We make household appliances for a retail chain that reopens our price every year. The chain wants a round robot vacuum cleaner with a removable mop tank, for flats with hard floors and low rugs. It is a cheap product, and cost decides between any two answers that both work.

The owner presses one button and leaves it alone; there is no app and no dock. It must sweep right up to the skirting on both sides, stop at stairs, and notice furniture that it touches. The dust is emptied without turning the machine over. The battery, and whatever wears in sweeping, must be changeable at home with a screwdriver. A hard switch must cut off everything that moves. The top is silver, to match the chain's other appliances.

We are a plastics moulder with hand assembly benches. Our machines mould one material at a time, and we have no assembly robots.

| Need | Target or limit |
|---|---|
| Volume | 100,000 a year |
| Height, to pass under furniture | 85 mm at most |
| Length and width, over everything | 360 x 350 mm at most |
| Mass, empty | 1.7 kg at most |
| Supply | 7.4 V rechargeable pack, 10 W in use |
| Run on one charge | 1.5 h |
| Charging | within 6 h, from our 12 V adapter with a 5.5 x 2.1 mm plug |
| Speed on hard floor | 0.2 m/s at least |
| Dust | 0.1 kg, in a bin of at least 0.25 litre |
| Water | 0.1 kg |
| Body lifted by a cable or rug edge | keeps driving at 10 mm |
| Battery safety | IEC 62133-2 |

## Design

Places are given from the disc's centre on the floor: x to the rear, y to the right, z up.

**What the floor asks**

1. **Push.** With dust and water the robot weighs 1.7 kg, or 16.7 N. I take rolling drag on a rug as a tenth of that, 1.7 N. A wet cloth pressed down with 1.3 N adds about 0.65 N. The wheels must therefore push with about 2.3 N.

2. **Energy.** 10 W for 1.5 h is 15 Wh. Two 18650 cells in series hold 7.4 V x 2.2 Ah = 16.3 Wh, so one bought pack with its own protection board is just enough when new.

**Fitting everything under 85 mm**

3. **Fan behind the bin.** The fan with its motor is about 45 mm tall, and the bin with its cover 42. Stacked on an underside at z = 11 they would reach 98 mm. Side by side, the body ends at 75 mm.

4. **Wheels behind the centre, at x = 75.** On the cross axis they would let the robot turn within its own circle. But the brush units fill x = -84 to -10 on both sides, just where the wheel pockets would then lie. The price is that the robot must back off from a wall before it turns.

5. **Battery in front, standing up.** It adds 0.96 N x 148/172 = 0.8 N to the caster, while the tank's water takes off 0.4 N at most. Between the caster's well and the bin's well there are 28 mm. The pack is 37 mm wide lying flat and 19 mm upright.

6. **Bin out of the top.** The tank occupies the rear. Two pinch latches in the finger recesses hold the bin on its foam gaskets, so the lid needs only magnets.

**Picking up dirt on 10 W**

7. **Two side brushes and a plain slot.** The wheel motors are rated at 3 W, the brushes at 1.4 W and the fan at 5 W: 9.4 W in all. A driven roller with even the small 0.7 W brush motor would exceed 10 W. The brushes reach 66 mm and sweep across the floor under the ends of the 66 x 7.5 mm slot. A soft scraper stands behind it.

8. **Clean air through the fan.** Air rises into the bin past a rubber flap, then goes through a mesh and a pleated E10 filter to the impeller. At 12,000 rpm the 52 mm impeller's rim runs at 33 m/s. I expect about 3.2 l/s, or 6.5 m/s in the slot, still to be tested.

**Driving, and staying on the floor**

9. **Three gear stages.** Three stages of 12 to 52 teeth give 81:1. A 7,500 rpm motor then turns the 55 mm wheel at 92 rpm, which is 0.27 m/s. Two stages would need wheels of about 108 teeth, 54 mm across at module 0.5, as large as the tyre.

10. **Torque.** Each wheel needs 1.15 N x 27.5 mm = 32 mN m; the unit is rated at 60 and peaks at 150. At the peak the last gear's teeth carry 0.15 N m / 15.6 mm = 9.6 N, or about 11 MPa on a 5 mm face with a form factor of 0.3. Acetal always meshes with PA6, since like plastics wear each other faster. A bronze bush carries the shaft beside the wheel.

11. **The gear case is the suspension arm.** It pivots 71 mm ahead of the axle and drops 10 degrees, or 12 mm. The spring gives 0.146 N/mm x 22 mm = 3.2 N. A much stronger one would raise the body, and the cloth is squeezed by only 1 mm.

12. **Caster.** One trailing roller in front carries less than half the weight, so I size it for 8 N.

**Feeling walls and stairs**

13. **A sliding bumper with two levers.** At 0.27 m/s its 4 mm of travel is gone in 15 ms, before the motors can stop. Tabs in chassis notches therefore end the stroke. One central switch could miss a blow on the side. Each lever blocks a light beam and is black acetal, because white acetal lets infrared through.

14. **Infrared eyes.** Three look at the floor, at the nose and both flanks, clear of the bristles. Three look for walls through windows in the bumper.

**Wetting the cloth**

15. **Felt wicks, no pump.** A pump would need power that is already spent. The tank therefore keeps dripping when parked, and should be taken off after use. Someone could slip in the puddle, so the tank needs a valve that opens only while the robot runs and springs shut without power; whether the floor then stays dry is to be tested. This need is missed so far: where the valve fits, how the robot works it in a tank that comes off, and what it draws must be worked out.

**Power and leads**

16. The rocker lies in the battery's feed and cuts everything but the charger. The charger gives 0.5 A, and sits with the jack's inlet on a small board behind the switch. Battery, rocker and fan have 2.5 mm pitch plugs and the sensors 2.0 mm, so the battery can't be plugged into a sensor's socket. Leads lie in moulded forks. Each wheel motor unplugs from below on a loop of its lead.

**Making it**

- Large parts are injection moulded ABS, which suits 100,000 a year. Top shell, lid and bumper are sprayed silver.
- With one material per shot, tyres are moulded separately and stretched onto keyed rims. The bin's seal is bonded on.
- Gears are pin-gated. On the cluster gears the gate lies on a sunk hub face, so its scar can't rub.
- The bumper needs three slides for its windows and four lifters for its screw bosses.
- Brush hubs are PP, drilled for their tufts after moulding.
- Flap, gaskets, mesh, wicks and cloth are die-cut.
- The tank's halves are welded ultrasonically along a 0.4 mm ridge.
- Motors, pack, switch, jack, connectors, filter pack, pins and screws are bought.

**Putting it together**

1. Build wheel, brush and fan units on the bench.
2. Fit caster, mouth, sensors, fan and brush units to the chassis.
3. Fit wheel springs, wheel units and their covers from below.
4. Fit levers, boards and switch panel, and plug in the leads.
5. Set in the bin, close the top shell over its pinched latches with six screws from below, then add bumper and trim.
6. Fit and plug in the battery, then its door, the brushes and the tank.

For service, the battery door has two screws and each brush one. The scraper comes off with the suction mouth, on two more. The filter slides out of the bin, and the cloth is held by hook and loop.

**Check against the brief**

The tank's valve from point 15, the tank's added length and the floor sensors behind the wheels aren't in the model yet, and must be added before release.

| Target | Verdict |
|---|---|
| Height 85 mm | Met: 75 |
| 360 x 350 mm | Met: 325 with the cloth, 312 over the bristles |
| 1.7 kg | Met: 1.5 kg |
| 7.4 V, 10 W | Voltage met. Power to be measured: the motors are rated at 9.4 W, and the electronics take up to 0.12 A x 7.4 V = 0.9 W, so at full power it may slightly exceed 10 W. The controller therefore holds the fan to 10 - 3 - 1.4 - 0.9 = 4.7 W, less what the tank's valve draws, at some loss of suction |
| 1.5 h | To be tested: 16.3 / 10 = 1.6 h with a new pack; an aged pack will miss it, once 8% of its capacity is gone. Larger cells of the same size, with a charging current to suit, must be chosen before release, unless the chain wants 1.5 h from a new pack only; it has yet to be asked |
| Charge in 6 h | 2.2 / 0.5 = 4.4 h plus the taper; to be tested |
| 0.2 m/s | Met at 7.4 V: 0.27; near 0.21 on a flat pack, to be tested |
| Bin 0.25 litre, 0.1 kg | Met by volume: 0.30 to the brim. Only about 0.13 lies below the flap, so filling further is to be tested |
| Water 0.1 kg | About 0.10 litre brimful, without margin, and the valve may take up some of it. The tank must therefore grow to the rear, where 360 - 325 = 35 mm are free, and then be measured |
| Drives when lifted 10 mm | The wheels reach 12 mm, but the springs are down to 1.8 N each; grip to be tested |
| Skirting | To be tested: bristles reach 4.5 mm beyond each flank, so the robot must pass that close to the wall |
| Stairs | Missed in reverse: no sensor watches the floor behind the wheels. A floor sensor must be added behind each wheel, ahead of the tank, on a smaller board than the other three have, as theirs won't fit there, and with two more inputs on the main board. That board, for the 12.7 mm between the wheel's pocket and the tank, the places of the two sockets and the way of their leads past the wheels must be worked out; the stopping distance is to be tested. Forwards to be tested: the nose sensor leads the roller by 29 mm, or 0.11 s, and by only 13 mm, or 0.05 s, just after reversing, so the controller must creep forwards until the roller has swung round |
| Touch | Missed in reverse: the bumper covers only the front half, so only a jammed wheel motor would show it. The controller therefore lets it back only over the stretch it has just driven; how well timing keeps it there is to be tested. Forwards to be tested on glancing blows |
| One button, then left alone | Starting met: one key on top, with the rocker left on. Leaving it alone is missed until the tank has its valve and the floor behind the wheels is watched |
| Emptying, home service, hard switch, silver top | Met |
| IEC 62133-2 | To be certified on the bought pack |
| Cost at 100,000 a year | Not costed. Painting and 64 hand-driven screws are the first places to save |

Even with these light springs, only about 0.4 N rests on the cloth when the tank is empty, by estimate. It wipes; it doesn't scrub.

design.py (build123d, millimetres) builds the pieces and their assembly, and ends with product, the parts list, where each made piece names the folder of its shop programs. Its other words: bodies: what moves as one, the first standing still; joins: how the copies of a body hold; joints: a tree, each at 0 in the pose drawn; flexible: thin and springy; stops: copies that meet at the end of a range; couples: gears, screws, belts and cables; followers: pushed along until they touch; rolls: how it runs on the floor; springs: their two ends; cables: drawn only; order: each copy with the way it comes from, and how far; show: about six seconds of the product at work; along: threaded on before the wire is fixed; limbs: a latch, tab or flap that bends as part of its piece; yearly: how many are made in a year; spec: the ratings, loads, sizes and flows of such a product; drives: what moves each axis; tools: tool points with their payload. Part 1 of 3:

FILE: design.py
"""Round robot vacuum cleaner with a clip-on mop tank. It drives toward -x; its left flank is -y."""

from functools import cache
from math import acos, atan2, cos, degrees, dist, pi, radians, sin, sqrt, tan

from build123d import *


# Mouldings
SKIN, WALL, THIN, RIB = 2.5, 2.0, 1.6, 1.2
DRAFT, DEEP_DRAFT = 1.0, 0.6
SIDES = LEFT, RIGHT = -1, 1
BOSS, PILOT, CLEAR, HEAD_ROOM = 5.6, 2.05, 2.9, 5.6  # for 2.6 tapping screws
SMALL_BOSS, SMALL_PILOT, SMALL_CLEAR = 5.0, 1.75, 2.5  # for 2.2 tapping screws
PILOT_DEPTH = 7.5
PIN, PIN_PRESS, PIN_SEAT, PIN_RUN = 2.0, 1.98, 2.05, 2.15  # holes for knurled pins and shafts, for captive ISO 2338 pins, and to run on them
PIN_FLOAT = 0.4

# Skin
DISC_R, SHOULDER_R, SHOULDER_Z = 151.5, 150.7, 68.5
BRIM_R, CROWN_Z, DOME_R = 143.0, 73.5, 4450.0
SHELL_Z, BUMPER_Z = 22.0, 19.5
SHELL_X, BUMPER_X = -1.5, -7.0
ROOF_R, LIP_R, SHELF_R, SHELF_Z = 136.0, 140.5, 143.4, 67.0  # the step that carries the bumper's lip
POD_X, POD_R, POD_TOP_R, POD_Z = -100.5, 34.0, 31.0, 75.0
WINDOW_Z, WINDOW_H = 49.0, 17.5
FRONT_WINDOW, SIDE_WINDOW, SIDE_WINDOW_X = 98.0, 48.5, -54.5
PANEL_ANGLE, PANEL_W, PANEL_TOP, PANEL_R = -71.3, 35.5, 57.5, 143.5
ROCKER_Z, JACK_Z = 45.0, 31.0
ROCKER_CUT, JACK_CUT = (19.2, 12.9), (12.2, 9.2)  # KCD1 rocker; flanged 5.5 x 2.1 barrel jack

# Chassis
UNDER_Z, FLOOR_Z = 11.0, 13.0
FLAT_R, RIM_R, RIM_Z, LAP_Z = 132.0, 149.0, 16.5, 25.0
STEP_R, LEDGE_R, LEDGE_Z, LEDGE_Y = 131.5, 143.0, 20.1, 140.8  # the ledge over the bumper's trim
RIM_X, RIM_Y = -7.5, 147.3  # the rim's ends are flat where the bumper slides over them
RAMP_X, RAISED_X, RAISED_Z = 95.0, 102.0, 15.0
PILLAR_Z = 58.0
PILLARS = [(x, s * y) for x, y in ((-123.6, 23), (-22, 123.5), (116, 62)) for s in SIDES]
FLOOR_RIB_Z, SHELL_RIB_Z, SHELL_RIB_R, SHELL_RIB_ANGLES = 19.5, 64.0, 118.0, (9.5, 28.1, 47, 87.3)
FLOOR_RIBS = [  # on the right, from place to place
    ((-41, 16), (32, 16)), ((-32, 46), (20, 46)), ((-14, 0), (-14, 64)), ((20, 0), (20, 58)), ((-123.6, 23), (-84.5, 23)), ((-118, 42), (-91, 42)),
    ((-41, 58), (-41, 68.6)), ((-41, 111.4), (-41, 124)), ((-41, 111.4), (7.5, 111.4)), ((-22, 64), (-22, 123.5)), ((2, 129.5), (2, 149)),
    ((44.5, 108), (44.5, 143)), ((80, 102), (80, 126)), ((105.5, 62), (136, 62)), ((103, 44.8), (143, 44.8)), ((103, 10), (149, 10)),
]
EAR_D, EAR_Z = 10.0, 15.4  # sunk ears of the covers in the underside

# Bumper, its trim and its levers
BUMP = 4.0
TRIM_R, TRIM_IN_R, TRIM_Z, TRIM_X = 145.5, 136.0, 15.8, -12.0
TRIM_SCREW_R, TRIM_ANGLES, TRIM_LUG_Z, BUMPER_BOSS_Z = 146.3, (36, 80), 17.7, 28.0
SKID_ANGLES = (12, 50, 70)
TAB_X, TAB_L, TAB_Y, TAB_PLAY = -80.0, 6.0, 115.3, 0.6
LEVER_AT, LEVER_Z, LEVER_T, LEVER_POST = (-118.0, 42.0), 27.0, 3.0, 5.6
NOSE_ANGLE, NOSE_R, FLAG_AT, FLAG_TOP = 27.0, 3.0, (-106.5, 22.0), 52.5
LEVER_SPRING = dict(wire=0.35, outer=5.0, coils=9, free=22.0, fitted=16.0)
LEVER_SPRING_AT, LEVER_SWING = (-121.0, 58.0), 12.0

# Gears: teeth and module of each stage
PRESSURE_ANGLE, SHIFT, BACKLASH = 20.0, 0.3, 0.1
PINION, FINE, COARSE = 12, 0.5, 0.6
WHEEL_TEETH, BRUSH_TEETH = 52, (60, 66)
PINION_L, JOURNAL, BEARING_BORE, HEX_AF = 6.0, 7.85, 8.0, 6.4
GATE_R, GATE_SINK = 3.4, 0.5  # the gate of a cluster gear, on the sunk face of its hub
MOTOR_HOLES, MOTOR_BOSS, MOTOR_TAGS, SHAFT_L = 17.0, 6.2, 16.0, 10.0
CAN_260, CAN_500, TAG_L = (24.0, 27.0), (32.0, 19.5), 3.0

# Wheel units. In the arm, x runs from the axle to the pivot, and z outboard from the inside of the case's wall
WHEEL_X, WHEEL_Y, WHEEL_D, WHEEL_W, LUGS = 75.0, 91.0, 55.0, 16.0, 24
RIM_D, TREAD_D, WHEEL_GAP, HEX_END = 49.0, 53.0, 3.5, 11.0
AXLE_Z, ARM_Y = WHEEL_D / 2, WHEEL_Y - WHEEL_W / 2 - WHEEL_GAP
ARM_L, ARM_TILT, ARM_DROP, PIVOT_PIN = 72.0, 8.0, 10.0, (3.0, 22.0)
SECOND_X = COARSE * (PINION + WHEEL_TEETH) / 2
FIRST_X = SECOND_X + FINE * (PINION + WHEEL_TEETH) / 2
MOTOR_X = FIRST_X + FINE * (PINION + WHEEL_TEETH) / 2
CASE_R, CASE_END_R, CASE_Z, CASE_LID_Z = 19.2, 15.3, -12.6, -17.4
CASE_LUGS = [(60.0, 15.7), (60.0, -15.7), (-21.7, 0.0)]
FIRST_Z, SECOND_Z, OUTPUT_Z = -0.8, -5.0, -9.7
BUSH, GEAR_PIN_L, FIRST_PIN_Z, SECOND_PIN_Z = (8.0, 11.0, 5.0), 18.0, 2.4, 0.8
SEAT_H, TOWER_Z = 19.6, 64.6
WHEEL_SPRING = dict(wire=0.5, outer=8.0, coils=10, free=39.5, fitted=TOWER_Z - AXLE_Z - SEAT_H)  # 3.8 N on the tyre, and 1.9 N after 12 mm of drop
SPRING_Y = ARM_Y + CASE_Z + WALL / 2
POCKET_X, POCKET_Y, POCKET_Z = (-2.0, 104.5), (58.7, 101.0), 57.0
BAY_X, BAY_Y, EYE_Y = (8.5, 40.0), 117.0, 87.0  # room for the motor
COVER_EARS, COVER_ROOTS, LEAD_HOLE = [(-6.5, 73.0), (44.5, 108.0)], [(4.0, 73.0), (33.0, 108.0)], (35.5, 112.5)
COVER_END, DROP_STOP = 25.5, (44.5, 49.0)  # the cover's rear edge, and the stretch of the arm's flank that lands on it
PIVOT_X, PIVOT_Z = WHEEL_X - ARM_L * cos(radians(ARM_TILT)), AXLE_Z + ARM_L * sin(radians(ARM_TILT))
SADDLES_Y = (ARM_Y + CASE_Z - WALL - 1.7, ARM_Y + WALL + 1.7)
PIVOT_Y = sum(SADDLES_Y) / 2

# Side brushes
BRUSH_X, BRUSH_Y, TUFTS, TUFT_TURN = -65.0, 90.0, 8, 7
TUFT_D, TUFT_R, TUFT_Z, TUFT_DIP, TUFT_GRIP, TUFT_REACH = 2.5, 13.2, 10.8, 18.0, 6.0, 66.0  # the tips sweep 4.5 beyond the flank
TUFT_TIP_Z, TUFT_SECTIONS = 0.45, [(30.0, 3.4, 3.3), (48.0, 4.8, 3.0), (TUFT_REACH, 6.6, 1.4)]  # radius, width and height
HUB_Z, HUB_TOP, DISH_Z, DISH_R = 6.7, 15.2, 16.0, 15.5
IDLER_X = FINE * (PINION + BRUSH_TEETH[1]) / 2
BRUSH_MOTOR_X = IDLER_X + FINE * (PINION + BRUSH_TEETH[0]) / 2
BOX_Z, BOX_TOP, BOX_R, BOX_END_R, BOX_LID = 20.5, 32.1, 19.0, 17.6, 2.0
BOX_LUGS = [(24.0, 21.4), (24.0, -21.4), (-24.0, 0.0)]
BRUSH_GEAR_Z, IDLER_Z, IDLER_PIN_Z, IDLER_PIN_L, COLLAR_D = 23.0, 31.2, 19.2, 14.0, 11.5

# Caster
CASTER_X, TRAIL, ROLLER_D, ROLLER_W = -105.0, 8.0, 16.0, 10.0
FORK_R, SKIRT_Z, WELL_Z, CHEEK_Y, CHEEK_Z, CASTER_PIN_L = 16.0, 14.5, 21.0, (5.4, 7.8), 2.0, 16.0
STEM, STEM_Z, STEM_FLOAT = (3.0, 20.0), 35.0, 0.4

# Air way: mouth, bin, fan and exhaust
MOUTH_X, MOUTH_Y, MOUTH_Z, MOUTH_SCREW = (-50.5, -43.0), 33.0, 6.5, (-44.0, 42.0)  # 3.2 l/s rise through the slot at 6.5 m/s
MOUTH_FRAME, SCRAPER_HEAD, SCRAPER_TIP = (-56.5, -33.0), (7.0, 1.5), (27.5, 1.0)  # front and back; width and thickness; half length and z
SCRAPER_PINS, SCRAPER_PIN_D = [(-38.5, y) for y in (-26, 0, 26)], 1.8
DECK_Z, GASKET_T, GASKET_W = 21.0, 3.0, 3.0
INLET, OUTLET, OUTLET_BARS = (MOUTH_X[0] + 0.3, MOUTH_X[1] - 0.3, -31.0, 31.0), (35.0, 44.5, -22.0, 22.0), 4
BIN_X, BIN_Y, BIN_Z, BIN_R, CHIMNEY_Z = (-55.0, 48.0), 55.5, (25.0, 65.0), 8.0, 44.0
BIN_RESTS = [(x, s * 46) for x in (-32, 20) for s in SIDES]
GRIP_X, GRIP_Y, GRIP_Z = (-28.0, -6.5), 73.0, 57.0
LATCH_X, LATCH_Y, LATCH_Z, LATCH_T = (-24.0, -8.0), 59.2, (39.0, 67.5), 1.5  # the bin's two pinch latches
LATCH_BITE, LATCH_PLAY, LATCH_BEND = 0.8, 0.3, 5.0
CATCH_Y, CATCH_Z = LATCH_Y + LATCH_T + 0.15 + LATCH_PLAY, GRIP_Z - WALL  # the edge of the shell under which they hook
PEEL_X, PEEL_Y, LID_PLAY = (4.0, 22.0), 62.0, 0.8  # the tabs of the bin's cover, and its room under the lid's ribs
FILTER_X, FILTER_T, SCREEN_T, FLAP_T = 23.5, 9.5, 0.3, 0.3
PLEATS, PLEAT_PITCH, PLEAT_DEPTH, MEDIUM_T = 30, 3.5, 7.0, 0.4
BIN_LIP, SEAL_GAP, SEAL_FIN, SEAL_BEND = 3.5, 3.2, 0.9, 0.4
WELL_X, WELL_Y = (-56.2, 49.2), 56.9
FAN_X, IMPELLER_D, BLADES, EYE_D = 87.0, 52.0, 9, 26.0
VOLUTE_R, VOLUTE_STEP, DUCT_Y, SCROLL_Z = 30.0, 3.2, 50.0, 35.2
FAN_LUGS, FAN_BOSS_Z = [(64.0, -30.7), (124.2, -19.0), (103.0, 44.8)], 23.8
CHANNEL, EXHAUST = (32.6, 102.4, -24.0, 24.0), (57.0, 78.0, 31.0, 48.0)
MOTOR_WINDOW = (4.4, 9.8, -5.2, 5.2)
GRILLE, GRILLE_SLOTS, SLOT_W = (EXHAUST[0], 88.0, *EXHAUST[2:]), 8, 2.8

# Lid and start button
LID_X, LID_Y, LID_R, LID_Z, LID_GAP = -61.0, 75.0, 24.0, 69.3, 0.4
HINGE_X, HINGE_Y, KNUCKLE_L, LID_OPENS = 58.5, 54.0, 12.0, 98.0
HINGE_D, HINGE_RUN, HINGE_ENDS, HINGE_SLIDE = 3.0, 3.15, (46.5, 63.0), 10.6  # each pin slides in so far
HINGE_SCREW_Y, HINGE_LUG_Z = 77.5, (62.7, 64.5)
SCOOP, SCOOP_R, SCOOP_Z = (LID_X - 15, LID_X + 2.5, 24.0, 42.0), 4.0, 64.5  # a finger's way under the lid's edge
LID_BACK, TAIL_L, TROUGH_X, TROUGH_DEPTH = 6.5, 13.0, (-3.6, 13.9), 14.0  # from the hinge
MAGNET_AT, MAGNET = (-46.0, 63.0), (6.0, 2.0)
BUTTON_D, TONGUE_L, TONGUE_Z, KEY_H, KEY_GAP = 16.0, 22.0, 66.3, 5.0, 0.5

# Battery and boards
PACK_X, PACK_Y, PACK = -73.5, -10.5, (18.8, 68.0, 37.2)  # two 18650 cells, one over the other
BATTERY_BAY, BATTERY_Z, DOOR_EAR_Y, DOOR_ROOT_Y = (20.2, 96.0), 51.6, 60.0, 50.0
SM_BODY, SM_ENDS, SM_Y, SM_Z = (8.4, 5.6), (-7.8, 15.0), 35.5, 28.3  # JST SM, upright in a shelf beside the pack: its ends lie so far from the shelf's underside
BOARD_T = 1.6
MAIN_AT, MAIN_SIZE, MAIN_Z = (-90.0, 0.0), (56.0, 112.0), 57.0
MAIN_SCREWS = [(x, s * y) for x, y in ((-113.0, 9.5), (-91.0, 42.0)) for s in SIDES]
MAIN_RESTS = [(-66.0, s * 20) for s in SIDES]
INTERRUPTER_AT = (-110.5, 21.0)
PH = dict(pitch=2.0, mouth=6.25, mated=8.3, high=2.4, wire=1.2)  # JST PH, 2 A, on AWG 26: from the pins to the socket's mouth and to the plug's back
XH = dict(pitch=2.5, mouth=7.6, mated=10.4, high=3.1, wire=1.6)  # JST XH, 3 A, on AWG 22
KINDS = {"Two-pole": (2, PH), "Three-pole": (3, PH), "Two-pole power": (2, XH), "Three-pole power": (3, XH), "Four-pole": (4, XH)}
TO_LEFT, TO_RIGHT, TO_FRONT, TO_REAR = 180, 0, 90, -90  # the turn of a socket whose mouth looks that way
MAIN_PLUGS = {  # kind, edge of the board, and place along it
    "power": ("Four-pole", TO_LEFT, -70.0), "left brush": ("Two-pole", TO_LEFT, -80.4), "left wheel": ("Two-pole", TO_LEFT, -87.5),
    "left wall": ("Three-pole", TO_LEFT, -95.6), "left drop": ("Three-pole", TO_LEFT, -104.7),
    "front drop": ("Three-pole", TO_FRONT, -34.0), "front wall": ("Three-pole", TO_FRONT, 34.0),
    "fan": ("Two-pole power", TO_RIGHT, -67.5), "right brush": ("Two-pole", TO_RIGHT, -75.5), "right wheel": ("Two-pole", TO_RIGHT, -82.6),
    "right wall": ("Three-pole", TO_RIGHT, -90.7), "right drop": ("Three-pole", TO_RIGHT, -99.8), "battery": ("Three-pole power", TO_RIGHT, -110.0),
}
POWER_AT, POWER_SIZE, POWER_Z = (26.0, -92.5), (52.0, 27.0), 61.2
POWER_SCREWS = [(14.5, -102.0), (36.0, -86.0)]
POWER_PLUGS = {"link": ("Four-pole", TO_FRONT, -BRUSH_Y), "rocker": ("Two-pole power", TO_REAR, -91.5), "jack": ("Two-pole", TO_REAR, -100.5)}
FORK_T, PRONG, FORK_TOP = 2.0, 2.6, 66.0  # the forks in which the leads lie
BOX_FORK_X, ROOF_FORKS_X, SIDE_FORK = 12.0, (20.0, 70.0), (-30.0, 113.5)
BRUSH_LANE_Z, WHEEL_LANE_Z, DROP_LANE_Z = 56.0, 58.6, 41.5
SENSOR_SIZE, SENSOR_HOLE, SENSOR_PLUG, SENSOR_NOTCH = (32.0, 12.0), -10.5, 11.5, 1.6
DROP_Z, WALL_SENSOR_Z, WALL_SENSOR_R, WALL_SENSOR_ANGLES = 23.5, 45.5, 136.5, (-111.5, 111.5, 180.0)  # one behind each window
DROP_SENSORS = [(-126.3, 0.0, -90), (2.0, -125.5, 180), (2.0, 125.5, 180)]  # clear of the brushes' sweep
TUNNEL, TUNNEL_WEB, LENS_PITCH = (10.6, 5.6), 0.9, 5.4

# Mop tank
TANK_X, TANK_Y, TANK_R, TANK_IN_R = 119.0, 99.0, 172.0, 152.3
TANK_Z, TANK_SEAM, TANK_TOP = 4.0, 6.2, 30.5
RIDGE_W, RIDGE_H, RIDGE_ANGLE = 0.55, 0.4, 60.0  # the energy director of the ultrasonic weld
CLIP_X, CLIP_Y, CLIP_T, BARB = (131.0, 141.0), 16.0, 1.3, 0.8
PEG_AT, PEG_D = (127.0, 53.0), 3.6
FILLER_X, FILLER_D, PLUG_D, PLUG_T = 162.0, 8.0, 12.0, 1.5
PULL_TAB, TETHER, STUD_D = ((-0.5, 11.0), 8.0), ((-0.7, -15.0), 4.0), 3.0  # end, from the filler, and width
DIMPLE, DIMPLE_ANGLE, DIMPLE_DEPTH = (155.2, 168.8, -10.0, 10.0), 6.3, 5.0
WICK_AT, WICK_D, WICK_L = (148.0, 56.0), 6.0, 5.0
TAPE_AT, TAPE = (132.0, 66.0), (15.0, 30.0, 0.5)
CLOTH_X, CLOTH_T = 118.0, 5.0

BASE = (Align.CENTER, Align.CENTER, Align.MIN)
ADD, CUT, KEEP = Mode.ADD, Mode.SUBTRACT, Mode.INTERSECT


def slope(height, draft=DRAFT):
    return height * tan(radians(draft))


def polar(r, angle):
    return r * cos(radians(angle)), r * sin(radians(angle))


def both(*places):
    """The places on the left and on the right."""
    return [(x, s * y) for x, y in places for s in SIDES]


def dome_z(r, sunk=0.0):
    return CROWN_Z - sunk - DOME_R + sqrt(DOME_R**2 - r * r)


def skin_r(z):
    """Radius of the silver wall at a height."""
    return DISC_R + (SHOULDER_R - DISC_R) * (z - BUMPER_Z) / (SHOULDER_Z - BUMPER_Z)


# Sketches


def rect(x0, x1, y0, y1, r=0.0):
    with BuildSketch() as sketch:
        with Locations(((x0 + x1) / 2, (y0 + y1) / 2)):
            RectangleRounded(abs(x1 - x0), abs(y1 - y0), r) if r else Rectangle(abs(x1 - x0), abs(y1 - y0))
    return sketch.face()


def outline(points, r=0.0):
    if sum(a[0] * b[1] - b[0] * a[1] for a, b in zip(points, [*points[1:], points[0]])) < 0:
        points = points[::-1]
    with BuildSketch() as sketch:
        Polygon(*points, align=None)
        if r:
            fillet(sketch.vertices(), r)
    return sketch.face()


def pear(r0, length, r1):
    """Two circles on the x axis and their tangents."""
    a = degrees(acos((r0 - r1) / length))
    (x0, y0), (x1, y1) = polar(r0, a), polar(r1, a)
    with BuildSketch() as sketch:
        with BuildLine():
            ThreePointArc((x0, y0), (-r0, 0), (x0, -y0))
            Line((x0, -y0), (length + x1, -y1))
            ThreePointArc((length + x1, -y1), (length + r1, 0), (length + x1, y1))
            Line((length + x1, y1), (x0, y0))
        make_face()
    return sketch.face()


def bar(a, b, width):
    """A round-ended link between two places."""
    return Pos(*a) * Rot(0, 0, degrees(atan2(b[1] - a[1], b[0] - a[0]))) * pear(width / 2, dist(a, b), width / 2)


def hexagon(across_flats):
    return outline([polar(across_flats / sqrt(3), 60 * k) for k in range(6)])


@cache
def teeth(count, module):
    """Involute teeth. Pinions are shifted out and have a tooth on the x axis; wheels are shifted in and have a gap there."""
    shift, addendum, turn = (SHIFT, 0.9, 0) if count == PINION else (-SHIFT, 1.0, 180 / count)
    pitch, angle = module * count / 2, radians(PRESSURE_ANGLE)
    base, tip, root = pitch * cos(angle), pitch + module * (addendum + shift), pitch - module * (1.25 - shift)
    thick = module * (pi / 2 + 2 * shift * tan(angle)) - BACKLASH / 2
    half = lambda r: degrees(thick / (2 * pitch) + tan(angle) - angle - tan(acos(min(base / r, 1))) + acos(min(base / r, 1)))
    foot = base if base > root + 0.1 else root
    flank = [foot, (foot + tip) / 2, tip]
    edges = []
    for k in range(count):
        mid = turn + k * 360 / count
        rise, fall = [polar(r, mid - half(r)) for r in flank], [polar(r, mid + half(r)) for r in flank[::-1]]
        before, after = polar(root, mid - half(foot)), polar(root, mid + half(foot))
        edges += [Edge.make_three_point_arc(*rise), Edge.make_line(rise[2], fall[0]), Edge.make_three_point_arc(*fall)]
        edges += [Edge.make_line(before, rise[0]), Edge.make_line(fall[2], after)] if foot > root else []
        edges.append(Edge.make_line(after, polar(root, mid + 360 / count - half(foot))))
    return Face(Wire(edges))


# Features. Each is added to, or cut from, the part that is being built


def drafted(face, z0, z1, draft=DRAFT):
    """The sketch at z0, extruded to z1 and narrowing by the draft."""
    face = face if face.normal_at().Z > 0 else -face
    solid = Solid.extrude_taper(face, (0, 0, abs(z1 - z0)), draft) if draft else Solid.extrude(face, (0, 0, abs(z1 - z0)))
    return (solid if z1 > z0 else solid.mirror(Plane.XY)).translate((0, 0, z0))


def pad(faces, z0, z1, draft=DRAFT, mode=ADD):
    add([drafted(face, z0, z1, draft) for face in (faces if isinstance(faces, list) else [faces])], mode=mode)


def post(places, d, z0, z1, draft=DRAFT, mode=ADD):
    """Round posts or cores from their root z0 to their tip z1, where they are d across."""
    radii = [d / 2 + slope(abs(z1 - z0), draft), d / 2][:: 1 if z1 > z0 else -1]
    with Locations(*[(x, y, min(z0, z1)) for x, y in places]):
        Cone(*radii, abs(z1 - z0), align=BASE, mode=mode) if draft else Cylinder(d / 2, abs(z1 - z0), align=BASE, mode=mode)


def bore(places, d, z0, z1, lead=0.0):
    """Straight holes from their mouth z0, with a lead-in there."""
    step = lead if z1 > z0 else -lead
    mouth = [(d / 2 + lead, z0), (d / 2, z0 + step)] if lead else [(d / 2, z0)]
    turned([(0, z0), *mouth, (d / 2, z1), (0, z1)], places, CUT)


def turned(profile, places=((0, 0),), mode=ADD):
    """A profile of (radius, z), revolved about upright axes."""
    solid = Solid.revolve(Plane.XZ * outline(profile), 360, Axis.Z)
    add([solid.translate((x, y, 0)) for x, y in places], mode=mode)


def across(points, y0, y1, mode=ADD):
    """A profile of (x, z), extruded from y0 to y1."""
    add(Solid.extrude(Plane.XZ.offset(-y0) * outline(points), (0, y1 - y0, 0)), mode=mode)


def rod(a, b, d, mode=ADD):
    add(Solid.make_cylinder(d / 2, dist(a, b), Plane(origin=a, z_dir=Vector(b) - Vector(a))), mode=mode)


def wire_fork(x, y, slot, z0, floor, top=FORK_TOP):
    """A rib across x with a slot from above, in which leads lie."""
    with BuildPart() as fork:
        pad(rect(x - FORK_T / 2, x + FORK_T / 2, y - slot / 2 - PRONG, y + slot / 2 + PRONG), z0, top, DEEP_DRAFT)
        pad(rect(x - FORK_T, x + FORK_T, y - slot / 2, y + slot / 2), top, floor, mode=CUT)
    return fork.part


@cache
def skin(sunk=0.0, z0=BUMPER_Z):
    """The silver outside, or a body that lies so far inside it: a wall, a flat chamfer and a shallow dome."""
    shoulder, brim = Vector(SHOULDER_R - sunk, SHOULDER_Z - 0.7 * sunk), Vector(BRIM_R - 0.2 * sunk, dome_z(BRIM_R - 0.2 * sunk, sunk))
    peak = shoulder + (brim - shoulder) * 3
    with BuildPart() as body:
        turned([(0, z0), (skin_r(z0) - sunk, z0), (shoulder.X, shoulder.Y), (peak.X, peak.Y), (0, peak.Y)])
        with Locations(Plane((0, 0, CROWN_Z - DOME_R), x_dir=(0, 0, -1), z_dir=(0, 1, 0))):
            Sphere(DOME_R - sunk, mode=KEEP)
    return body.part


def radial(angle, z=0.0):
    """A plane whose z points out from the middle of the disc at that angle, and whose y points up."""
    return Plane(origin=(0, 0, z), x_dir=(*polar(1, angle + 90), 0), z_dir=(*polar(1, angle), 0))


def in_arm(x, y, swing=0.0):
    """Where a place of the wheel arm lies, as (x, z), when the arm has dropped by an angle."""
    a = radians(ARM_TILT + swing)
    return PIVOT_X + (ARM_L - x) * cos(a) + y * sin(a), PIVOT_Z - (ARM_L - x) * sin(a) + y * cos(a)


TRIM_SCREWS = both(*[polar(TRIM_SCREW_R, 180 - a) for a in TRIM_ANGLES])
BRUSH_SCREWS = both(*[(BRUSH_X + x, BRUSH_Y + y) for x, y in BOX_LUGS])
DOOR_EARS, DOOR_ROOTS = both((PACK_X, DOOR_EAR_Y)), both((PACK_X, DOOR_ROOT_Y))
DROP_PLACES = [Location((x, y, DROP_Z), (0, 0, a)) for x, y, a in DROP_SENSORS]
WALL_PLACES = [Location((*polar(WALL_SENSOR_R, a), WALL_SENSOR_Z), (0, 0, a - 90)) for a in WALL_SENSOR_ANGLES]
WINDOWS = {  # the plane whose z looks out through each, and its length
    "Front window": (radial(180, WINDOW_Z), FRONT_WINDOW),
    "Left window": (radial(-90, WINDOW_Z).shift_origin((SIDE_WINDOW_X, 0, WINDOW_Z)), SIDE_WINDOW),
    "Right window": (radial(90, WINDOW_Z).shift_origin((SIDE_WINDOW_X, 0, WINDOW_Z)), SIDE_WINDOW),
}
WINDOW_SPAN = (110.0, 160.0)


def spot(place, x, y=0.0):
    return tuple((place * Pos(x, y)).position)[:2]


def flat(place):
    return Location((place.position.X, place.position.Y, 0), place.orientation)


# Chassis


def dish(sunk, top):
    """The black underside up to a height, or a body that lies so far inside it."""
    with BuildPart() as rear:
        turned([(0, UNDER_Z + sunk), (FLAT_R - 0.15 * sunk, UNDER_Z + sunk), (RIM_R - 0.95 * sunk, RIM_Z + 0.75 * sunk), (RIM_R + 0.15 - 0.95 * sunk, SHELL_Z), (0, SHELL_Z)])
        across([(RIM_X + sunk + 0.25, 10), (RIM_X + sunk, SHELL_Z), (160, SHELL_Z), (160, 10)], -160, 160, KEEP)
    with BuildPart() as body:
        step = STEP_R - 0.95 * sunk
        turned([(0, UNDER_Z + sunk), (step - 1.5, UNDER_Z + sunk), (step - 0.2, UNDER_Z + sunk + 0.6), (step, SHELL_Z), (0, SHELL_Z)])
        add(rear.part)
        if top > SHELL_Z:
            post([(0, 0)], 2 * RIM_R - 1, SHELL_Z, top, 0)
        across([(RAMP_X - sunk / 4, UNDER_Z + sunk), (RAISED_X - sunk / 4, RAISED_Z + sunk), (160, RAISED_Z + sunk), (160, 5), (RAMP_X - sunk / 4, 5)], -160, 160, CUT)
    return body.part


def pocket_plan(side, grow=0.0):
    """The pocket of a wheel unit: a lane for the gear case and the wheel, and a bay for the motor."""
    (x0, x1), (y0, y1), (b0, b1), g = POCKET_X, POCKET_Y, BAY_X, grow
    corners = [(x0 - g, y0 - g), (x1 + g, y0 - g), (x1 + g, y1 + g), (b1 + g, y1 + g), (b1 + g, BAY_Y + g), (b0 - g, BAY_Y + g), (b0 - g, EYE_Y + g), (x0 - g, EYE_Y + g)]
    with BuildSketch() as plan:
        add(outline([(x, side * y) for x, y in corners]))
        for picked, r in (((0, 1, 2, 4, 5, 7), 3 + g), ((3, 6), 3 - g)):
            fillet([v for v in plan.vertices() if any(dist((v.X, side * v.Y), corners[k]) < 0.01 for k in picked)], r)
    return plan.face()


def battery_plan(grow=0.0, end=BATTERY_BAY[1] / 2):
    w = BATTERY_BAY[0] / 2 + grow
    return rect(PACK_X - w, PACK_X + w, -BATTERY_BAY[1] / 2 - grow, end + grow, 2 + grow)


def grown(box, by, r):
    return rect(box[0] - by, box[1] + by, box[2] - by, box[3] + by, r)


def hollow_pillars(places, z0, top):
    """Cores that hollow tall screw pillars from below, and their pilot holes."""
    post(places, 2.8, z0, top - PILOT_DEPTH - THIN, 0.8, CUT)
    bore(places, PILOT, top, top - PILOT_DEPTH, 0.3)


@cache
def make_chassis():
    """One black moulding that carries every unit."""
    ears, hubs, caster = both(*COVER_EARS) + DOOR_EARS, both((BRUSH_X, BRUSH_Y)), [(CASTER_X, 0)]
    roots, towers, levers = both(*COVER_ROOTS) + DOOR_ROOTS, both((WHEEL_X, SPRING_Y)), both(LEVER_AT)
    drop_screws, wall_screws = [spot(p, SENSOR_HOLE) for p in DROP_PLACES], [spot(p, SENSOR_HOLE) for p in WALL_PLACES]
    low, roof, panel = UNDER_Z + 0.5, POCKET_Z + 1.8, Rot(0, 0, PANEL_ANGLE)
    seat_x, seat_y, spring_z = LEVER_SPRING_AT[0] + LEVER_SPRING["fitted"], LEVER_SPRING_AT[1], LEVER_Z + LEVER_T / 2
    pack_ends, tube = (PACK_Y - PACK[1] / 2 - 0.3, PACK_Y + PACK[1] / 2 + 1.2), WHEEL_SPRING["outer"] + 3.8
    with BuildPart() as standing:
        # Floor ribs, and the channels under the fan
        pad([bar((x0, s * y0), (x1, s * y1), RIB + 0.1) for (x0, y0), (x1, y1) in FLOOR_RIBS for s in SIDES], low, FLOOR_RIB_Z, DEEP_DRAFT)
        pad([grown(CHANNEL, THIN, 5.6), grown(GRILLE, 1 + THIN, 3.6)], low, DECK_Z)
        pad([grown(CHANNEL, 0, 4), grown(GRILLE, 1, 2)], DECK_Z, low, mode=CUT)
        # Walls of the bin's well with bays for its latches, and the suction duct
        with BuildPart(mode=Mode.PRIVATE) as well:
            pad(rect(WELL_X[0] - 2.3, 30, -WELL_Y - 2.3, WELL_Y + 2.3, BIN_R + 3.3), low, GRIP_Z - 2.3, DEEP_DRAFT)
            pad(rect(LATCH_X[0] - 4, POCKET_X[0], -CATCH_Y - 4.3, CATCH_Y + 4.3, 3), low, GRIP_Z - 2.3, DEEP_DRAFT)
            pad(rect(LATCH_X[0] - 2.1, LATCH_X[1] + 3.4, -CATCH_Y - 2.4, CATCH_Y + 2.4, 1.5), GRIP_Z - 2.3, low, DEEP_DRAFT, CUT)
            pad(rect(WELL_X[0] - 0.4, 40, -WELL_Y - 0.4, WELL_Y + 0.4, BIN_R + 1.4), GRIP_Z - 2.3, low, DEEP_DRAFT, CUT)
            pad(rect(POCKET_X[0] + 1, 50, -70, 70), low, POCKET_Z, 0, CUT)
        add(well.part)
        pad(grown((*MOUTH_X, -MOUTH_Y, MOUTH_Y), GASKET_W - 0.1, 3), low, DECK_Z + WALL)
        post(BIN_RESTS, 3.4, low, BIN_Z[0])
        # Wheel pockets, battery bay, caster well and brush dishes
        pad([pocket_plan(s, 1.8) for s in SIDES], UNDER_Z, roof, DEEP_DRAFT)
        post(towers, tube + 0.2, POCKET_Z, TOWER_Z + THIN)
        pad(battery_plan(1.8), UNDER_Z, SM_Z + 1.8, DEEP_DRAFT)
        pad(battery_plan(1.8, pack_ends[1]), UNDER_Z, BATTERY_Z + 1.8, DEEP_DRAFT)
        post(caster, 2 * (FORK_R + 0.6 + THIN), low, WELL_Z + 1.8)
        post(caster, STEM[0] + 2 * WALL, WELL_Z, STEM_Z)
        turned([(0, low), (DISH_R + 4.7, low), (DISH_R + 1.2, DISH_Z + 1.8), (0, DISH_Z + 1.8)], hubs)
        pad([bar(ear, root, EAR_D + 4) for ear, root in zip(ears, roots)], low, EAR_Z + 1.8)
        post(ears, BOSS, EAR_Z, EAR_Z + PILOT_DEPTH + RIB)
        # Screw bosses and pillars
        post(PILLARS, 8.8, low, PILLAR_Z, DEEP_DRAFT)
        post(MAIN_SCREWS, BOSS, low, MAIN_Z, 0.8)
        post(MAIN_RESTS, 3, BATTERY_Z, MAIN_Z)
        post(POWER_SCREWS, BOSS, POCKET_Z, POWER_Z)
        post(BRUSH_SCREWS, BOSS, low, BOX_TOP - WALL)
        post(FAN_LUGS, BOSS, low, FAN_BOSS_Z)
        post(both(MOUTH_SCREW), BOSS, low, UNDER_Z + PILOT_DEPTH + RIB)
        # Light tunnels of the drop sensors, each with a boss and a key; a web parts lamp from receiver
        pad([flat(p) * grown((-TUNNEL[0] / 2, TUNNEL[0] / 2, -TUNNEL[1] / 2, TUNNEL[1] / 2), THIN, 2.6) for p in DROP_PLACES], low, DROP_Z)
        post(drop_screws, BOSS, low, DROP_Z)
        pad([flat(p) * rect(-SENSOR_SIZE[0] / 2 + 0.5, -TUNNEL[0] / 2, -0.6, 0.6) for p in DROP_PLACES], low, DROP_Z - 1, DEEP_DRAFT)
        pad([flat(p) * rect(-SENSOR_SIZE[0] / 2 - 0.6, -SENSOR_SIZE[0] / 2 + SENSOR_NOTCH, -0.85, 0.85) for p in DROP_PLACES], low, DROP_Z + BOARD_T, DEEP_DRAFT)
        # Posts of the bumper levers, and seats of their springs
        post(levers, 8, low, LEVER_Z - 3)
        pad([bar((x, y), (1.04 * x, 1.04 * y), 6) for x, y in levers], low, SHELL_Z)
        post(levers, LEVER_POST, LEVER_Z - 3, LEVER_Z + LEVER_T + 0.3, 0)
        pad([rect(seat_x - 5, seat_x + 1.9, s * (seat_y - 4.6), s * (seat_y + 4.6), 1) for s in SIDES], low, spring_z + 3.5, DEEP_DRAFT)
        pad([rect(seat_x - 6, seat_x + 0.05, s * (seat_y - 2.8), s * (seat_y + 2.8)) for s in SIDES], spring_z + 3.5, low, DEEP_DRAFT, CUT)
        pad([rect(seat_x - 5, seat_x + 1, s * (seat_y - 0.8), s * (seat_y + 0.8)) for s in SIDES], low, spring_z - LEVER_SPRING["outer"] / 2 - 0.1, DEEP_DRAFT)
        # Screens behind the bumper's gaps, and the grooved posts of the switch panel
        pad([rect(RIM_X + 1, 3, s * (LEDGE_Y - 2.4), s * (LEDGE_Y - 0.2)) for s in SIDES], low, SHELF_Z - 2.5, DEEP_DRAFT)
        pad([rect(RIM_X + 1, SHELL_X + 1.5, s * (RIM_Y - WALL), s * (RIM_Y + 0.6)) for s in SIDES], low, SHELL_Z, DEEP_DRAFT)
        pad([panel * rect(PANEL_R - 3.4, PANEL_R + 1.8, s * (PANEL_W / 2 + 1), s * (PANEL_W / 2 + 4.8)) for s in SIDES], low, JACK_Z + 4, DEEP_DRAFT)
        # Forks for the leads of the fan and of the side drop sensors
        add([wire_fork(x, BRUSH_Y, 2 * XH["pitch"], POCKET_Z, roof + 1) for x in ROOF_FORKS_X])
        add([wire_fork(x, y, 3 * PH["pitch"], low, DROP_LANE_Z - 1.5, DROP_LANE_Z + 5) for x, y in both(SIDE_FORK)])
        add(dish(1, TOWER_Z + 5), mode=KEEP)
    with BuildPart() as ledge:
        turned([(STEP_R - 1, LEDGE_Z), (LEDGE_R - 0.05, LEDGE_Z), (LEDGE_R, SHELL_Z), (STEP_R - 1, SHELL_Z)])
        pad(rect(-150, RIM_X + 1, -LEDGE_Y, LEDGE_Y), LEDGE_Z, SHELL_Z, 0, KEEP)
        pad([bar((x - 8, y), (x + BUMP, y), BOSS + 0.4 + 2 * TAB_PLAY) for x, y in TRIM_SCREWS[:2]], LEDGE_Z, SHELL_Z, 0, CUT)
        pad([rect(TAB_X, TAB_X + TAB_L + BUMP, s * (TAB_Y - TAB_PLAY), s * LEDGE_R) for s in SIDES], LEDGE_Z, SHELL_Z, 0, CUT)
        post(wall_screws, BOSS, SHELL_Z, WALL_SENSOR_Z, 0.8)
        pad([flat(p) * rect(-SENSOR_SIZE[0] / 2 - 0.6, -SENSOR_SIZE[0] / 2 + SENSOR_NOTCH, -0.95, 0.95) for p in WALL_PLACES], SHELL_Z, WALL_SENSOR_Z + BOARD_T, DEEP_DRAFT)
        pad([flat(p) * rect(-SENSOR_SIZE[0] / 2, SENSOR_HOLE - 2, -0.85, 0.85) for p in WALL_PLACES], SHELL_Z, WALL_SENSOR_Z - 0.2, DEEP_DRAFT)
        pad([rect(RIM_X - 9, RIM_X + 3, s * (LEDGE_Y - 2.29), s * (LEDGE_Y - 0.31)) for s in SIDES], SHELL_Z, SHELF_Z - 2.5, DEEP_DRAFT)
    with BuildPart() as lap:
        turned([(RIM_R - 1.75, SHELL_Z), (RIM_R - 0.3, SHELL_Z), (RIM_R - 0.4, LAP_Z), (RIM_R - 1.65, LAP_Z)])
        pad([rect(-160, SHELL_X + 1, -160, 160), panel * rect(130, 160, -PANEL_W / 2 - 1.5, PANEL_W / 2 + 1.5)], SHELL_Z, LAP_Z, 0, CUT)
    with BuildPart() as chassis:
        add(dish(0, SHELL_Z))
        add(dish(WALL, SHELL_Z), mode=CUT)
        add([ledge.part, lap.part])
        add(standing.part)
        pad([rect(RIM_X - 2, SHELL_X - 0.8, s * (RIM_Y - 0.2), s * DISC_R) for s in SIDES], UNDER_Z, SHELL_Z, mode=CUT)
        # Rooms that open downward
        pad([pocket_plan(s) for s in SIDES], UNDER_Z, POCKET_Z, DEEP_DRAFT, CUT)
        pad(battery_plan(), UNDER_Z, SM_Z, DEEP_DRAFT, CUT)
        pad(battery_plan(0, pack_ends[1]), UNDER_Z, BATTERY_Z, DEEP_DRAFT, CUT)
        pad(rect(*MOUTH_X, -MOUTH_Y, MOUTH_Y, 1.5), UNDER_Z, DECK_Z, mode=CUT)
        post(caster, 2 * (FORK_R + 0.6), UNDER_Z, WELL_Z, mode=CUT)
        turned([(0, UNDER_Z), (DISH_R + 2.8, UNDER_Z), (DISH_R, DISH_Z), (0, DISH_Z)], hubs, CUT)
        pad([bar(ear, root, EAR_D + 0.6) for ear, root in zip(ears, roots)], UNDER_Z, EAR_Z, mode=CUT)
        post(PILLARS, HEAD_ROOM, UNDER_Z, PILLAR_Z - 3, DEEP_DRAFT, CUT)
        pad([flat(p) * rect(s * TUNNEL_WEB / 2, s * TUNNEL[0] / 2, -TUNNEL[1] / 2, TUNNEL[1] / 2) for p in DROP_PLACES for s in SIDES], UNDER_Z, DROP_Z, DEEP_DRAFT, CUT)
        post(levers, 4.4, UNDER_Z, LEVER_Z - 6.5, mode=CUT)
        hollow_pillars(MAIN_SCREWS, UNDER_Z, MAIN_Z)
        hollow_pillars(wall_screws, LEDGE_Z, WALL_SENSOR_Z)
        # In the pockets: spring tubes that stop the arms, saddles and end stops of the pivot pins, and ribs that locate the battery
        post(towers, tube, POCKET_Z, AXLE_Z + SEAT_H)
        post(towers, WHEEL_SPRING["outer"] + 0.6, AXLE_Z + SEAT_H, TOWER_Z, DEEP_DRAFT, CUT)
        pad([rect(POCKET_X[0] - 0.5, PIVOT_X + 4.2, s * (y - 1.45), s * (y + 1.45)) for y in SADDLES_Y for s in SIDES], POCKET_Z, PIVOT_Z - PIVOT_PIN[0] / 2 - 0.1, DEEP_DRAFT)
        for y, wall in zip(SADDLES_Y, (POCKET_Y[0] - 0.5, EYE_Y + 0.5)):
            pad([rect(PIVOT_X - 0.9, PIVOT_X + 0.9, s * y, s * wall) for s in SIDES], POCKET_Z, PIVOT_Z - PIVOT_PIN[0] / 2, DEEP_DRAFT)
        for s in SIDES:
            groove = PIVOT_PIN[1] + 0.6
            add(Solid.extrude(Plane.XZ.offset(-s * (PIVOT_Y - groove / 2)) * bar((PIVOT_X, PIVOT_Z), (PIVOT_X, PIVOT_Z - 4), PIVOT_PIN[0] + 0.2), (0, s * groove, 0)), mode=CUT)
        post(POWER_SCREWS, BOSS, POCKET_Z, POWER_Z - PILOT_DEPTH - RIB)
        pad([rect(PACK_X + k * 6.5, PACK_X + k * (BATTERY_BAY[0] / 2 + 0.5), pack_ends[0], -BATTERY_BAY[1] / 2 - 0.5) for k in SIDES], BATTERY_Z, EAR_Z + 5, DEEP_DRAFT)
        # Holes and ports
        bore(ears, PILOT, EAR_Z, EAR_Z + PILOT_DEPTH, 0.3)
        bore(both(MOUTH_SCREW), PILOT, UNDER_Z, UNDER_Z + PILOT_DEPTH, 0.3)
        bore(PILLARS, CLEAR, PILLAR_Z, PILLAR_Z - 3)
        bore(PILLARS, BOSS + 0.3, PILLAR_Z, PILLAR_Z - 1, 0.3)
        bore(POWER_SCREWS, PILOT, POWER_Z, POWER_Z - PILOT_DEPTH, 0.3)
        hollow_pillars(BRUSH_SCREWS, UNDER_Z, BOX_TOP - WALL)
        bore(FAN_LUGS, PILOT, FAN_BOSS_Z, FAN_BOSS_Z - PILOT_DEPTH, 0.3)
        bore(drop_screws, PILOT, DROP_Z, DROP_Z - PILOT_DEPTH, 0.3)
        bore(levers, PILOT, LEVER_Z + LEVER_T + 0.3, LEVER_Z - 5.3, 0.3)
        bore(caster, STEM[0] + 0.15, STEM_Z, WELL_Z, 0.4)
        bore(hubs, COLLAR_D + 0.3, DISH_Z + 1.8, DISH_Z, 0.4)
        post(hubs, 2 * BOX_R + 0.2, SHELL_Z, BOX_Z - 0.3, mode=CUT)
        pad([bar((x - 4, y), (x, y), 7) for x, y in both(LEAD_HOLE)], POCKET_Z, roof, 0, CUT)
        bore(both(PEG_AT), PEG_D + 0.15, RAISED_Z, RAISED_Z + WALL, 0.3)
        pad(rect(*INLET, 1), DECK_Z, DECK_Z + WALL, 0, CUT)
        slots = [GRILLE[0] + SLOT_W / 2 + k * (GRILLE[1] - GRILLE[0] - SLOT_W) / (GRILLE_SLOTS - 1) for k in range(GRILLE_SLOTS)]
        pad([bar((x, GRILLE[2] + SLOT_W / 2), (x, GRILLE[3] - SLOT_W / 2), SLOT_W) for x in slots], UNDER_Z, FLOOR_Z, 0, CUT)
        pad([rect(CLIP_X[0] - 0.3, CLIP_X[1] + 0.3, s * (CLIP_Y - 0.05), s * (CLIP_Y + CLIP_T + BARB + 0.3)) for s in SIDES], RAISED_Z, RAISED_Z + WALL, 0, CUT)
        pad(Pos(PACK_X, SM_Y) * grown((-SM_BODY[0] / 2, SM_BODY[0] / 2, -SM_BODY[1] / 2, SM_BODY[1] / 2), 0.15, 0), SM_Z, SM_Z + 1.8, 0, CUT)
        pad(panel * rect(PANEL_R - THIN - 0.3, PANEL_R + 0.3, -PANEL_W / 2 - 3.4, PANEL_W / 2 + 3.4), JACK_Z + 4, SHELL_Z, DEEP_DRAFT, CUT)
    return chassis.part


def sunk_ears(ears, roots):
    """Hollow arms from a cover to the cups that sink its screw heads into the underside."""
    for ear, root in zip(ears, roots):
        start = Vector(ear) + (Vector(root) - Vector(ear)).normalized() * (HEAD_ROOM + EAR_D) / 2
        pad(bar(ear, root, EAR_D), UNDER_Z, EAR_Z)
        pad(bar((start.X, start.Y), root, EAR_D - 2 * THIN), EAR_Z, FLOOR_Z, mode=CUT)
    post(ears, HEAD_ROOM, UNDER_Z, EAR_Z - WALL, mode=CUT)
    bore(ears, CLEAR, EAR_Z - WALL, EAR_Z)


@cache
def make_wheel_cover(side=RIGHT):
    """Closes the pocket under the motor, traps the pivot pin and ends the wheel's drop."""
    taper = (CASE_R - CASE_END_R) / MOTOR_X
    stop = [in_arm(x, (taper * x - CASE_R) / sqrt(1 - taper**2), ARM_DROP) for x in DROP_STOP]
    with BuildPart() as cover:
        pad(pocket_plan(RIGHT, -0.4), UNDER_Z, FLOOR_Z)
        pad(outline([(COVER_END, 50), (110, 50), (110, 104), (BAY_X[1] + 1, 104), (BAY_X[1] + 1, ARM_Y + 4), (COVER_END, ARM_Y + 4)]), UNDER_Z, FLOOR_Z, 0, CUT)
        sunk_ears(COVER_EARS, COVER_ROOTS)
        pad([rect(PIVOT_X - 3.6, PIVOT_X + 3.6, y - 1.3, y + 1.3) for y in SADDLES_Y], FLOOR_Z, PIVOT_Z - PIVOT_PIN[0] / 2 - 0.1, DEEP_DRAFT)
        pad(rect(PIVOT_X - 0.8, PIVOT_X + 0.8, SADDLES_Y[0], SADDLES_Y[1]), FLOOR_Z, PIVOT_Z - 9, DEEP_DRAFT)
        pad([rect(PIVOT_X, COVER_END - 0.5, y - 0.7, y + 0.7) for y in (POCKET_Y[0] + 1.6, SADDLES_Y[1] + 1)], FLOOR_Z, FLOOR_Z + 3)
        across([*stop, *((x, FLOOR_Z) for x, _ in stop[::-1])], ARM_Y + CASE_Z - 0.5, ARM_Y + CASE_Z + WALL)
        if side == LEFT:
            mirror(about=Plane.XZ, mode=Mode.REPLACE)
    return cover.part


def make_left_wheel_cover():
    return make_wheel_cover(LEFT)


@cache
def make_battery_door():
    with BuildPart() as door:
        pad(battery_plan(-0.3), UNDER_Z, FLOOR_Z)
        sunk_ears(DOOR_EARS, DOOR_ROOTS)
    return door.part


@cache
def make_mouth():
    """Frame round the suction slot, with a ramp in front, and behind it a rebate and three pins for the scraper."""
    (x0, x1), (ear_x, ear_y), front = MOUTH_X, MOUTH_SCREW, MOUTH_FRAME[0]
    with BuildPart() as mouth:
        pad(rect(*MOUTH_FRAME, -MOUTH_Y - 2.6, MOUTH_Y + 2.6, 2), UNDER_Z, MOUTH_Z, 2)
        across([(front - 0.5, UNDER_Z - 0.8), (x0 - 0.8, MOUTH_Z), (front - 0.5, MOUTH_Z)], -40, 40, CUT)
        pad([bar((ear_x, s * (MOUTH_Y + 1)), (ear_x, s * ear_y), 8) for s in SIDES], UNDER_Z, UNDER_Z - WALL, 2)
        pad(rect(x0, x1 + 1.7, -MOUTH_Y, MOUTH_Y), UNDER_Z, MOUTH_Z, mode=CUT)
        pad(rect(x1, x1 + SCRAPER_HEAD[0] + 0.5, -MOUTH_Y - 1.4, MOUTH_Y + 1.4), UNDER_Z, UNDER_Z - RIB, 0, CUT)
        post(SCRAPER_PINS, SCRAPER_PIN_D, UNDER_Z - RIB, UNDER_Z - 0.1)
        bore(both(MOUTH_SCREW), CLEAR, UNDER_Z, UNDER_Z - WALL)
    return mouth.part


@cache
def make_scraper():
    """Soft lip behind the slot. Its head hangs on the mouth's pins and is squeezed by a fifth; its ends are cut back for the brushes."""
    x, (tip_y, tip_z), neck_z = MOUTH_X[1] + 0.1, SCRAPER_TIP, UNDER_Z - SCRAPER_HEAD[1]
    with BuildPart() as scraper:
        pad(rect(x, x + 1.5, -MOUTH_Y + 0.5, MOUTH_Y - 0.5), neck_z, tip_z, 1.5)
        with BuildSketch(Plane.YZ.offset(x)):
            add([outline([(s * tip_y, tip_z), (s * MOUTH_Y, MOUTH_Z), (s * MOUTH_Y, tip_z)]) for s in SIDES])
        extrude(amount=WALL, both=True, mode=CUT)
        pad(rect(x, x + SCRAPER_HEAD[0], -MOUTH_Y - 1.3, MOUTH_Y + 1.3), UNDER_Z, neck_z, 0)
        bore(SCRAPER_PINS, SCRAPER_PIN_D + 0.1, UNDER_Z, neck_z)
    return scraper.part


# Top shell, lid and button


def lid_plan(grow=0.0, behind=0.0):
    """The lid without its tail."""
    with BuildSketch() as plan:
        add(rect(LID_X - grow, HINGE_X - LID_BACK + grow + behind, -LID_Y - grow, LID_Y + grow))
        fillet(plan.vertices().group_by(Axis.X)[0], LID_R + grow)
    return plan.face()


def well_plan(grow=0.0):
    return grown((*WELL_X, -WELL_Y, WELL_Y), grow, BIN_R + 1 + grow)


def trough_plan(grow=0.0, ahead=0.0):
    """The trough into which the lid's tail dips."""
    y = HINGE_Y + LID_GAP + 0.1 + grow
    return rect(HINGE_X + TROUGH_X[0] - grow - ahead, HINGE_X + TROUGH_X[1] + grow, -y, y)


def peel_plan(grow=0.0):
    """The notches in the well's collar, in which the tabs of the bin's cover lie."""
    return grown((*PEEL_X, -PEEL_Y, PEEL_Y), 1.5 + grow, 2.5 + grow)


def on_trough(depth):
    """The place (x, z) of the shut lid that meets the trough's front wall, so far under the hinge, when the lid stands open."""
    x, a = TROUGH_X[0] + slope(POD_Z + 1 - LID_Z + depth), radians(LID_OPENS)
    return HINGE_X + x * cos(a) + depth * sin(a), LID_Z + x * sin(a) - depth * cos(a)

@cache
def make_top_shell():
    grips, high = [(*GRIP_X, *sorted((s * 50, s * GRIP_Y))) for s in SIDES], POD_Z + 1
    scoops, pod_z, seat = [(*SCOOP[:2], *sorted((s * SCOOP[2], s * SCOOP[3]))) for s in SIDES], dome_z(-POD_X + POD_R) - 0.5, HINGE_D / 2 + 0.1
    hinge_screws = both((HINGE_X, HINGE_SCREW_Y))
    with BuildPart() as hanging:
        # Recess of the lid, collar of the bin's well, finger recesses and scoops, trough and hinge blocks
        pad(lid_plan(LID_GAP + WALL, 1), high, LID_Z - WALL)
        pad([well_plan(2.1), peel_plan(1.8)], high, POCKET_Z + 2.2)
        pad([grown(g, 2.2, 6.2) for g in grips], high, GRIP_Z - WALL)
        pad(trough_plan(WALL + 0.1), high, LID_Z - TROUGH_DEPTH - WALL)
        pad([grown(g, WALL, SCOOP_R + WALL) for g in scoops], high, SCOOP_Z - WALL)
        post(both(MAGNET_AT), MAGNET[0] + 3, high, LID_Z - 4.2)
        pad([rect(HINGE_X - seat - WALL, HINGE_X + seat + WALL, s * HINGE_Y, s * (HINGE_Y + 8.5)) for s in SIDES], high, LID_Z - seat - 1.8)
        post(hinge_screws, SMALL_BOSS, high, HINGE_LUG_Z[1])
        post(PILLARS, BOSS, high, PILLAR_Z - 1)
        pad([Rot(0, 0, s * a) * rect(SHELL_RIB_R, DISC_R, -0.7, 0.7) for a in SHELL_RIB_ANGLES for s in SIDES], high, SHELL_RIB_Z, DEEP_DRAFT)
        add(skin(1), mode=KEEP)
    with BuildPart() as front:
        # The front half ends in a step, on which the bumper's lip slides
        turned([(ROOF_R - 0.1, high), (ROOF_R, SHELF_Z), (SHELF_R - 0.05, SHELF_Z), (SHELF_R, SHELF_Z - WALL), (160, SHELF_Z - WALL), (160, high)])
        turned([(LIP_R, SHELL_Z), (160, SHELL_Z), (160, SHELF_Z - WALL), (LIP_R, SHELF_Z - WALL)])
        across([(SHELL_X + 0.45, SHELL_Z), (SHELL_X, SHELF_Z - WALL), (SHELL_X + 0.2, high), (-170, high), (-170, SHELL_Z)], -170, 170, KEEP)
    with BuildPart() as step:
        turned([(ROOF_R - WALL, SHELF_Z - WALL), (DISC_R, SHELF_Z - WALL), (DISC_R, high), (ROOF_R - WALL - 0.2, high)])
        pad(rect(-170, SHELL_X + WALL, -170, 170), high, SHELF_Z - WALL, mode=KEEP)
        add(skin(1), mode=KEEP)
    with BuildPart() as shell:
        add(skin(0, SHELL_Z))
        turned([(0, pod_z), (POD_R, pod_z), (POD_TOP_R + 0.4, POD_Z - 0.4), (POD_TOP_R - 0.6, POD_Z), (0, POD_Z)], [(POD_X, 0)])
        add(skin(SKIN, SHELL_Z), mode=CUT)
        turned([(0, pod_z - 3), (POD_R - 1.2, pod_z - 3), (POD_TOP_R - 1, POD_Z - WALL), (0, POD_Z - WALL)], [(POD_X, 0)], CUT)
        add([hanging.part, step.part])
        add(front.part, mode=CUT)
        pad(Rot(0, 0, PANEL_ANGLE) * rect(140, 160, -PANEL_W / 2 - 0.35, PANEL_W / 2 + 0.35), SHELL_Z, PANEL_TOP, DEEP_DRAFT, CUT)
        pad([lid_plan(LID_GAP + 0.1, 0.9), trough_plan(0, LID_BACK)], high, LID_Z, mode=CUT)
        pad([well_plan(0.3), peel_plan()], high, POCKET_Z + 2.2, mode=CUT)
        pad([grown(g, 0.3, 4.3) for g in grips], high, GRIP_Z, mode=CUT)
        pad(rect(GRIP_X[0] - 4, GRIP_X[1] + 4, -CATCH_Y, CATCH_Y), CATCH_Z, POCKET_Z + 2.2, mode=CUT)
        pad(trough_plan(), high, LID_Z - TROUGH_DEPTH, mode=CUT)
        pad([grown(g, 0, SCOOP_R) for g in scoops], high, SCOOP_Z, mode=CUT)
        bore(both(MAGNET_AT), MAGNET[0] + 0.3, LID_Z, LID_Z - 2.7)
        # Each hinge pin lies in a bay that opens upward and a groove that opens downward
        pad([rect(HINGE_X - seat, HINGE_X + seat, s * HINGE_Y, s * (HINGE_Y + 2.9)) for s in SIDES], high, LID_Z - seat, 0, CUT)
        pad([rect(HINGE_X - seat, HINGE_X + seat, s * (HINGE_Y + 2.6), s * (HINGE_ENDS[1] + HINGE_SLIDE + 0.4)) for s in SIDES], LID_Z - 8, LID_Z + seat, 0, CUT)
        bore(hinge_screws, SMALL_PILOT, HINGE_LUG_Z[1], HINGE_LUG_Z[1] + 5.8, 0.3)
        bore(PILLARS, PILOT, PILLAR_Z - 1, PILLAR_Z - 1 + PILOT_DEPTH, 0.3)
        post(PILLARS, PILOT - 0.3, PILLAR_Z, PILLAR_Z + 10.5, DEEP_DRAFT, CUT)
        bore([(POD_X, 0)], BUTTON_D + 0.6, POD_Z - WALL, POD_Z)
        post([(POD_X, TONGUE_L)], SMALL_BOSS, POD_Z - WALL, TONGUE_Z + RIB)
        bore([(POD_X, TONGUE_L)], SMALL_PILOT, TONGUE_Z + RIB, POD_Z - 1.4, 0.3)
    return shell.part


@cache
def make_lid():
    """Flush lid over the bin. Its ribs stand clear of the bin's cover; two feet on its tail stop it against the trough's wall."""
    x, z, high = HINGE_X, LID_Z, POD_Z
    toe, heel = on_trough(TAIL_L - 0.5), on_trough(TAIL_L - 3)
    with BuildPart() as room:
        pad(lid_plan(-WALL, -6), z, high)
        add(skin(SKIN), mode=KEEP)
    with BuildPart() as under:
        post(both(MAGNET_AT), MAGNET[0] + 2.6, high, z)
        pad([rect(-30, 24, s * 30 - 0.7, s * 30 + 0.7) for s in SIDES], high, BIN_Z[1] + THIN + LID_PLAY, DEEP_DRAFT)
        for s in SIDES:
            rod((x, s * (HINGE_Y - KNUCKLE_L), z), (x, s * (HINGE_Y - 0.1), z), 2 * HINGE_D)
            across([toe, heel, (heel[0] - 0.1, z), (toe[0] + 0.1, z)], s * (HINGE_Y - KNUCKLE_L - 4), s * (HINGE_Y - 0.1))
        add(skin(1), mode=KEEP)
    with BuildPart() as lid:
        pad([lid_plan(), rect(x - 2 * LID_BACK, x + TAIL_L, -HINGE_Y, HINGE_Y)], z, high)
        add(skin(), mode=KEEP)
        add(room.part, mode=CUT)
        add(under.part)
        bore(both(MAGNET_AT), MAGNET[0] + 0.2, z, z - 0.5 + MAGNET[1])
        for s in SIDES:
            with Locations(Plane((x, s * HINGE_Y, z), z_dir=(0, -s, 0))):
                Cylinder(HINGE_RUN / 2, HINGE_Y - HINGE_ENDS[0] + 1, align=BASE, mode=CUT)
                Cone(HINGE_RUN / 2 + 0.4, HINGE_RUN / 2, 0.4, align=BASE, mode=CUT)
    return lid.part


@cache
def make_hinge_pin():
    """A pin on a lug, by which it is slid into the lid and then screwed to the shell."""
    (y0, y1), r = HINGE_ENDS, HINGE_D / 2
    with BuildPart() as pin:
        with BuildSketch(Plane.XZ.offset(-y1)):
            with Locations((0, LID_Z)):
                Circle(r)
        extrude(amount=y1 - y0)
        chamfer(pin.edges().group_by(Axis.Y)[0], 0.5)
        pad(rect(-r - 0.06, r + 0.06, y1 - HINGE_D, y1 + 0.06), HINGE_LUG_Z[1], LID_Z, DEEP_DRAFT)
        pad(rect(-3, 3, y1 - HINGE_D, HINGE_SCREW_Y + 3, 1.2), *HINGE_LUG_Z, 0)
        bore([(0, HINGE_SCREW_Y)], SMALL_CLEAR, *HINGE_LUG_Z)
    return pin.part


@cache
def make_button():
    """Lit start button on a springy tongue."""
    here = [(0, 0)]
    with BuildPart() as button:
        post(here, BUTTON_D - 0.3, TONGUE_Z, POD_Z)
        pad(bar((0, 4), (0, TONGUE_L), 6), TONGUE_Z, TONGUE_Z + RIB, 0)
        post(here, BUTTON_D - 3.3, TONGUE_Z, POD_Z - THIN, mode=CUT)
        post(here, 2.6, POD_Z - THIN, MAIN_Z + BOARD_T + KEY_H + KEY_GAP)
        bore([(0, TONGUE_L)], SMALL_CLEAR, TONGUE_Z, TONGUE_Z + RIB)
    return button.part
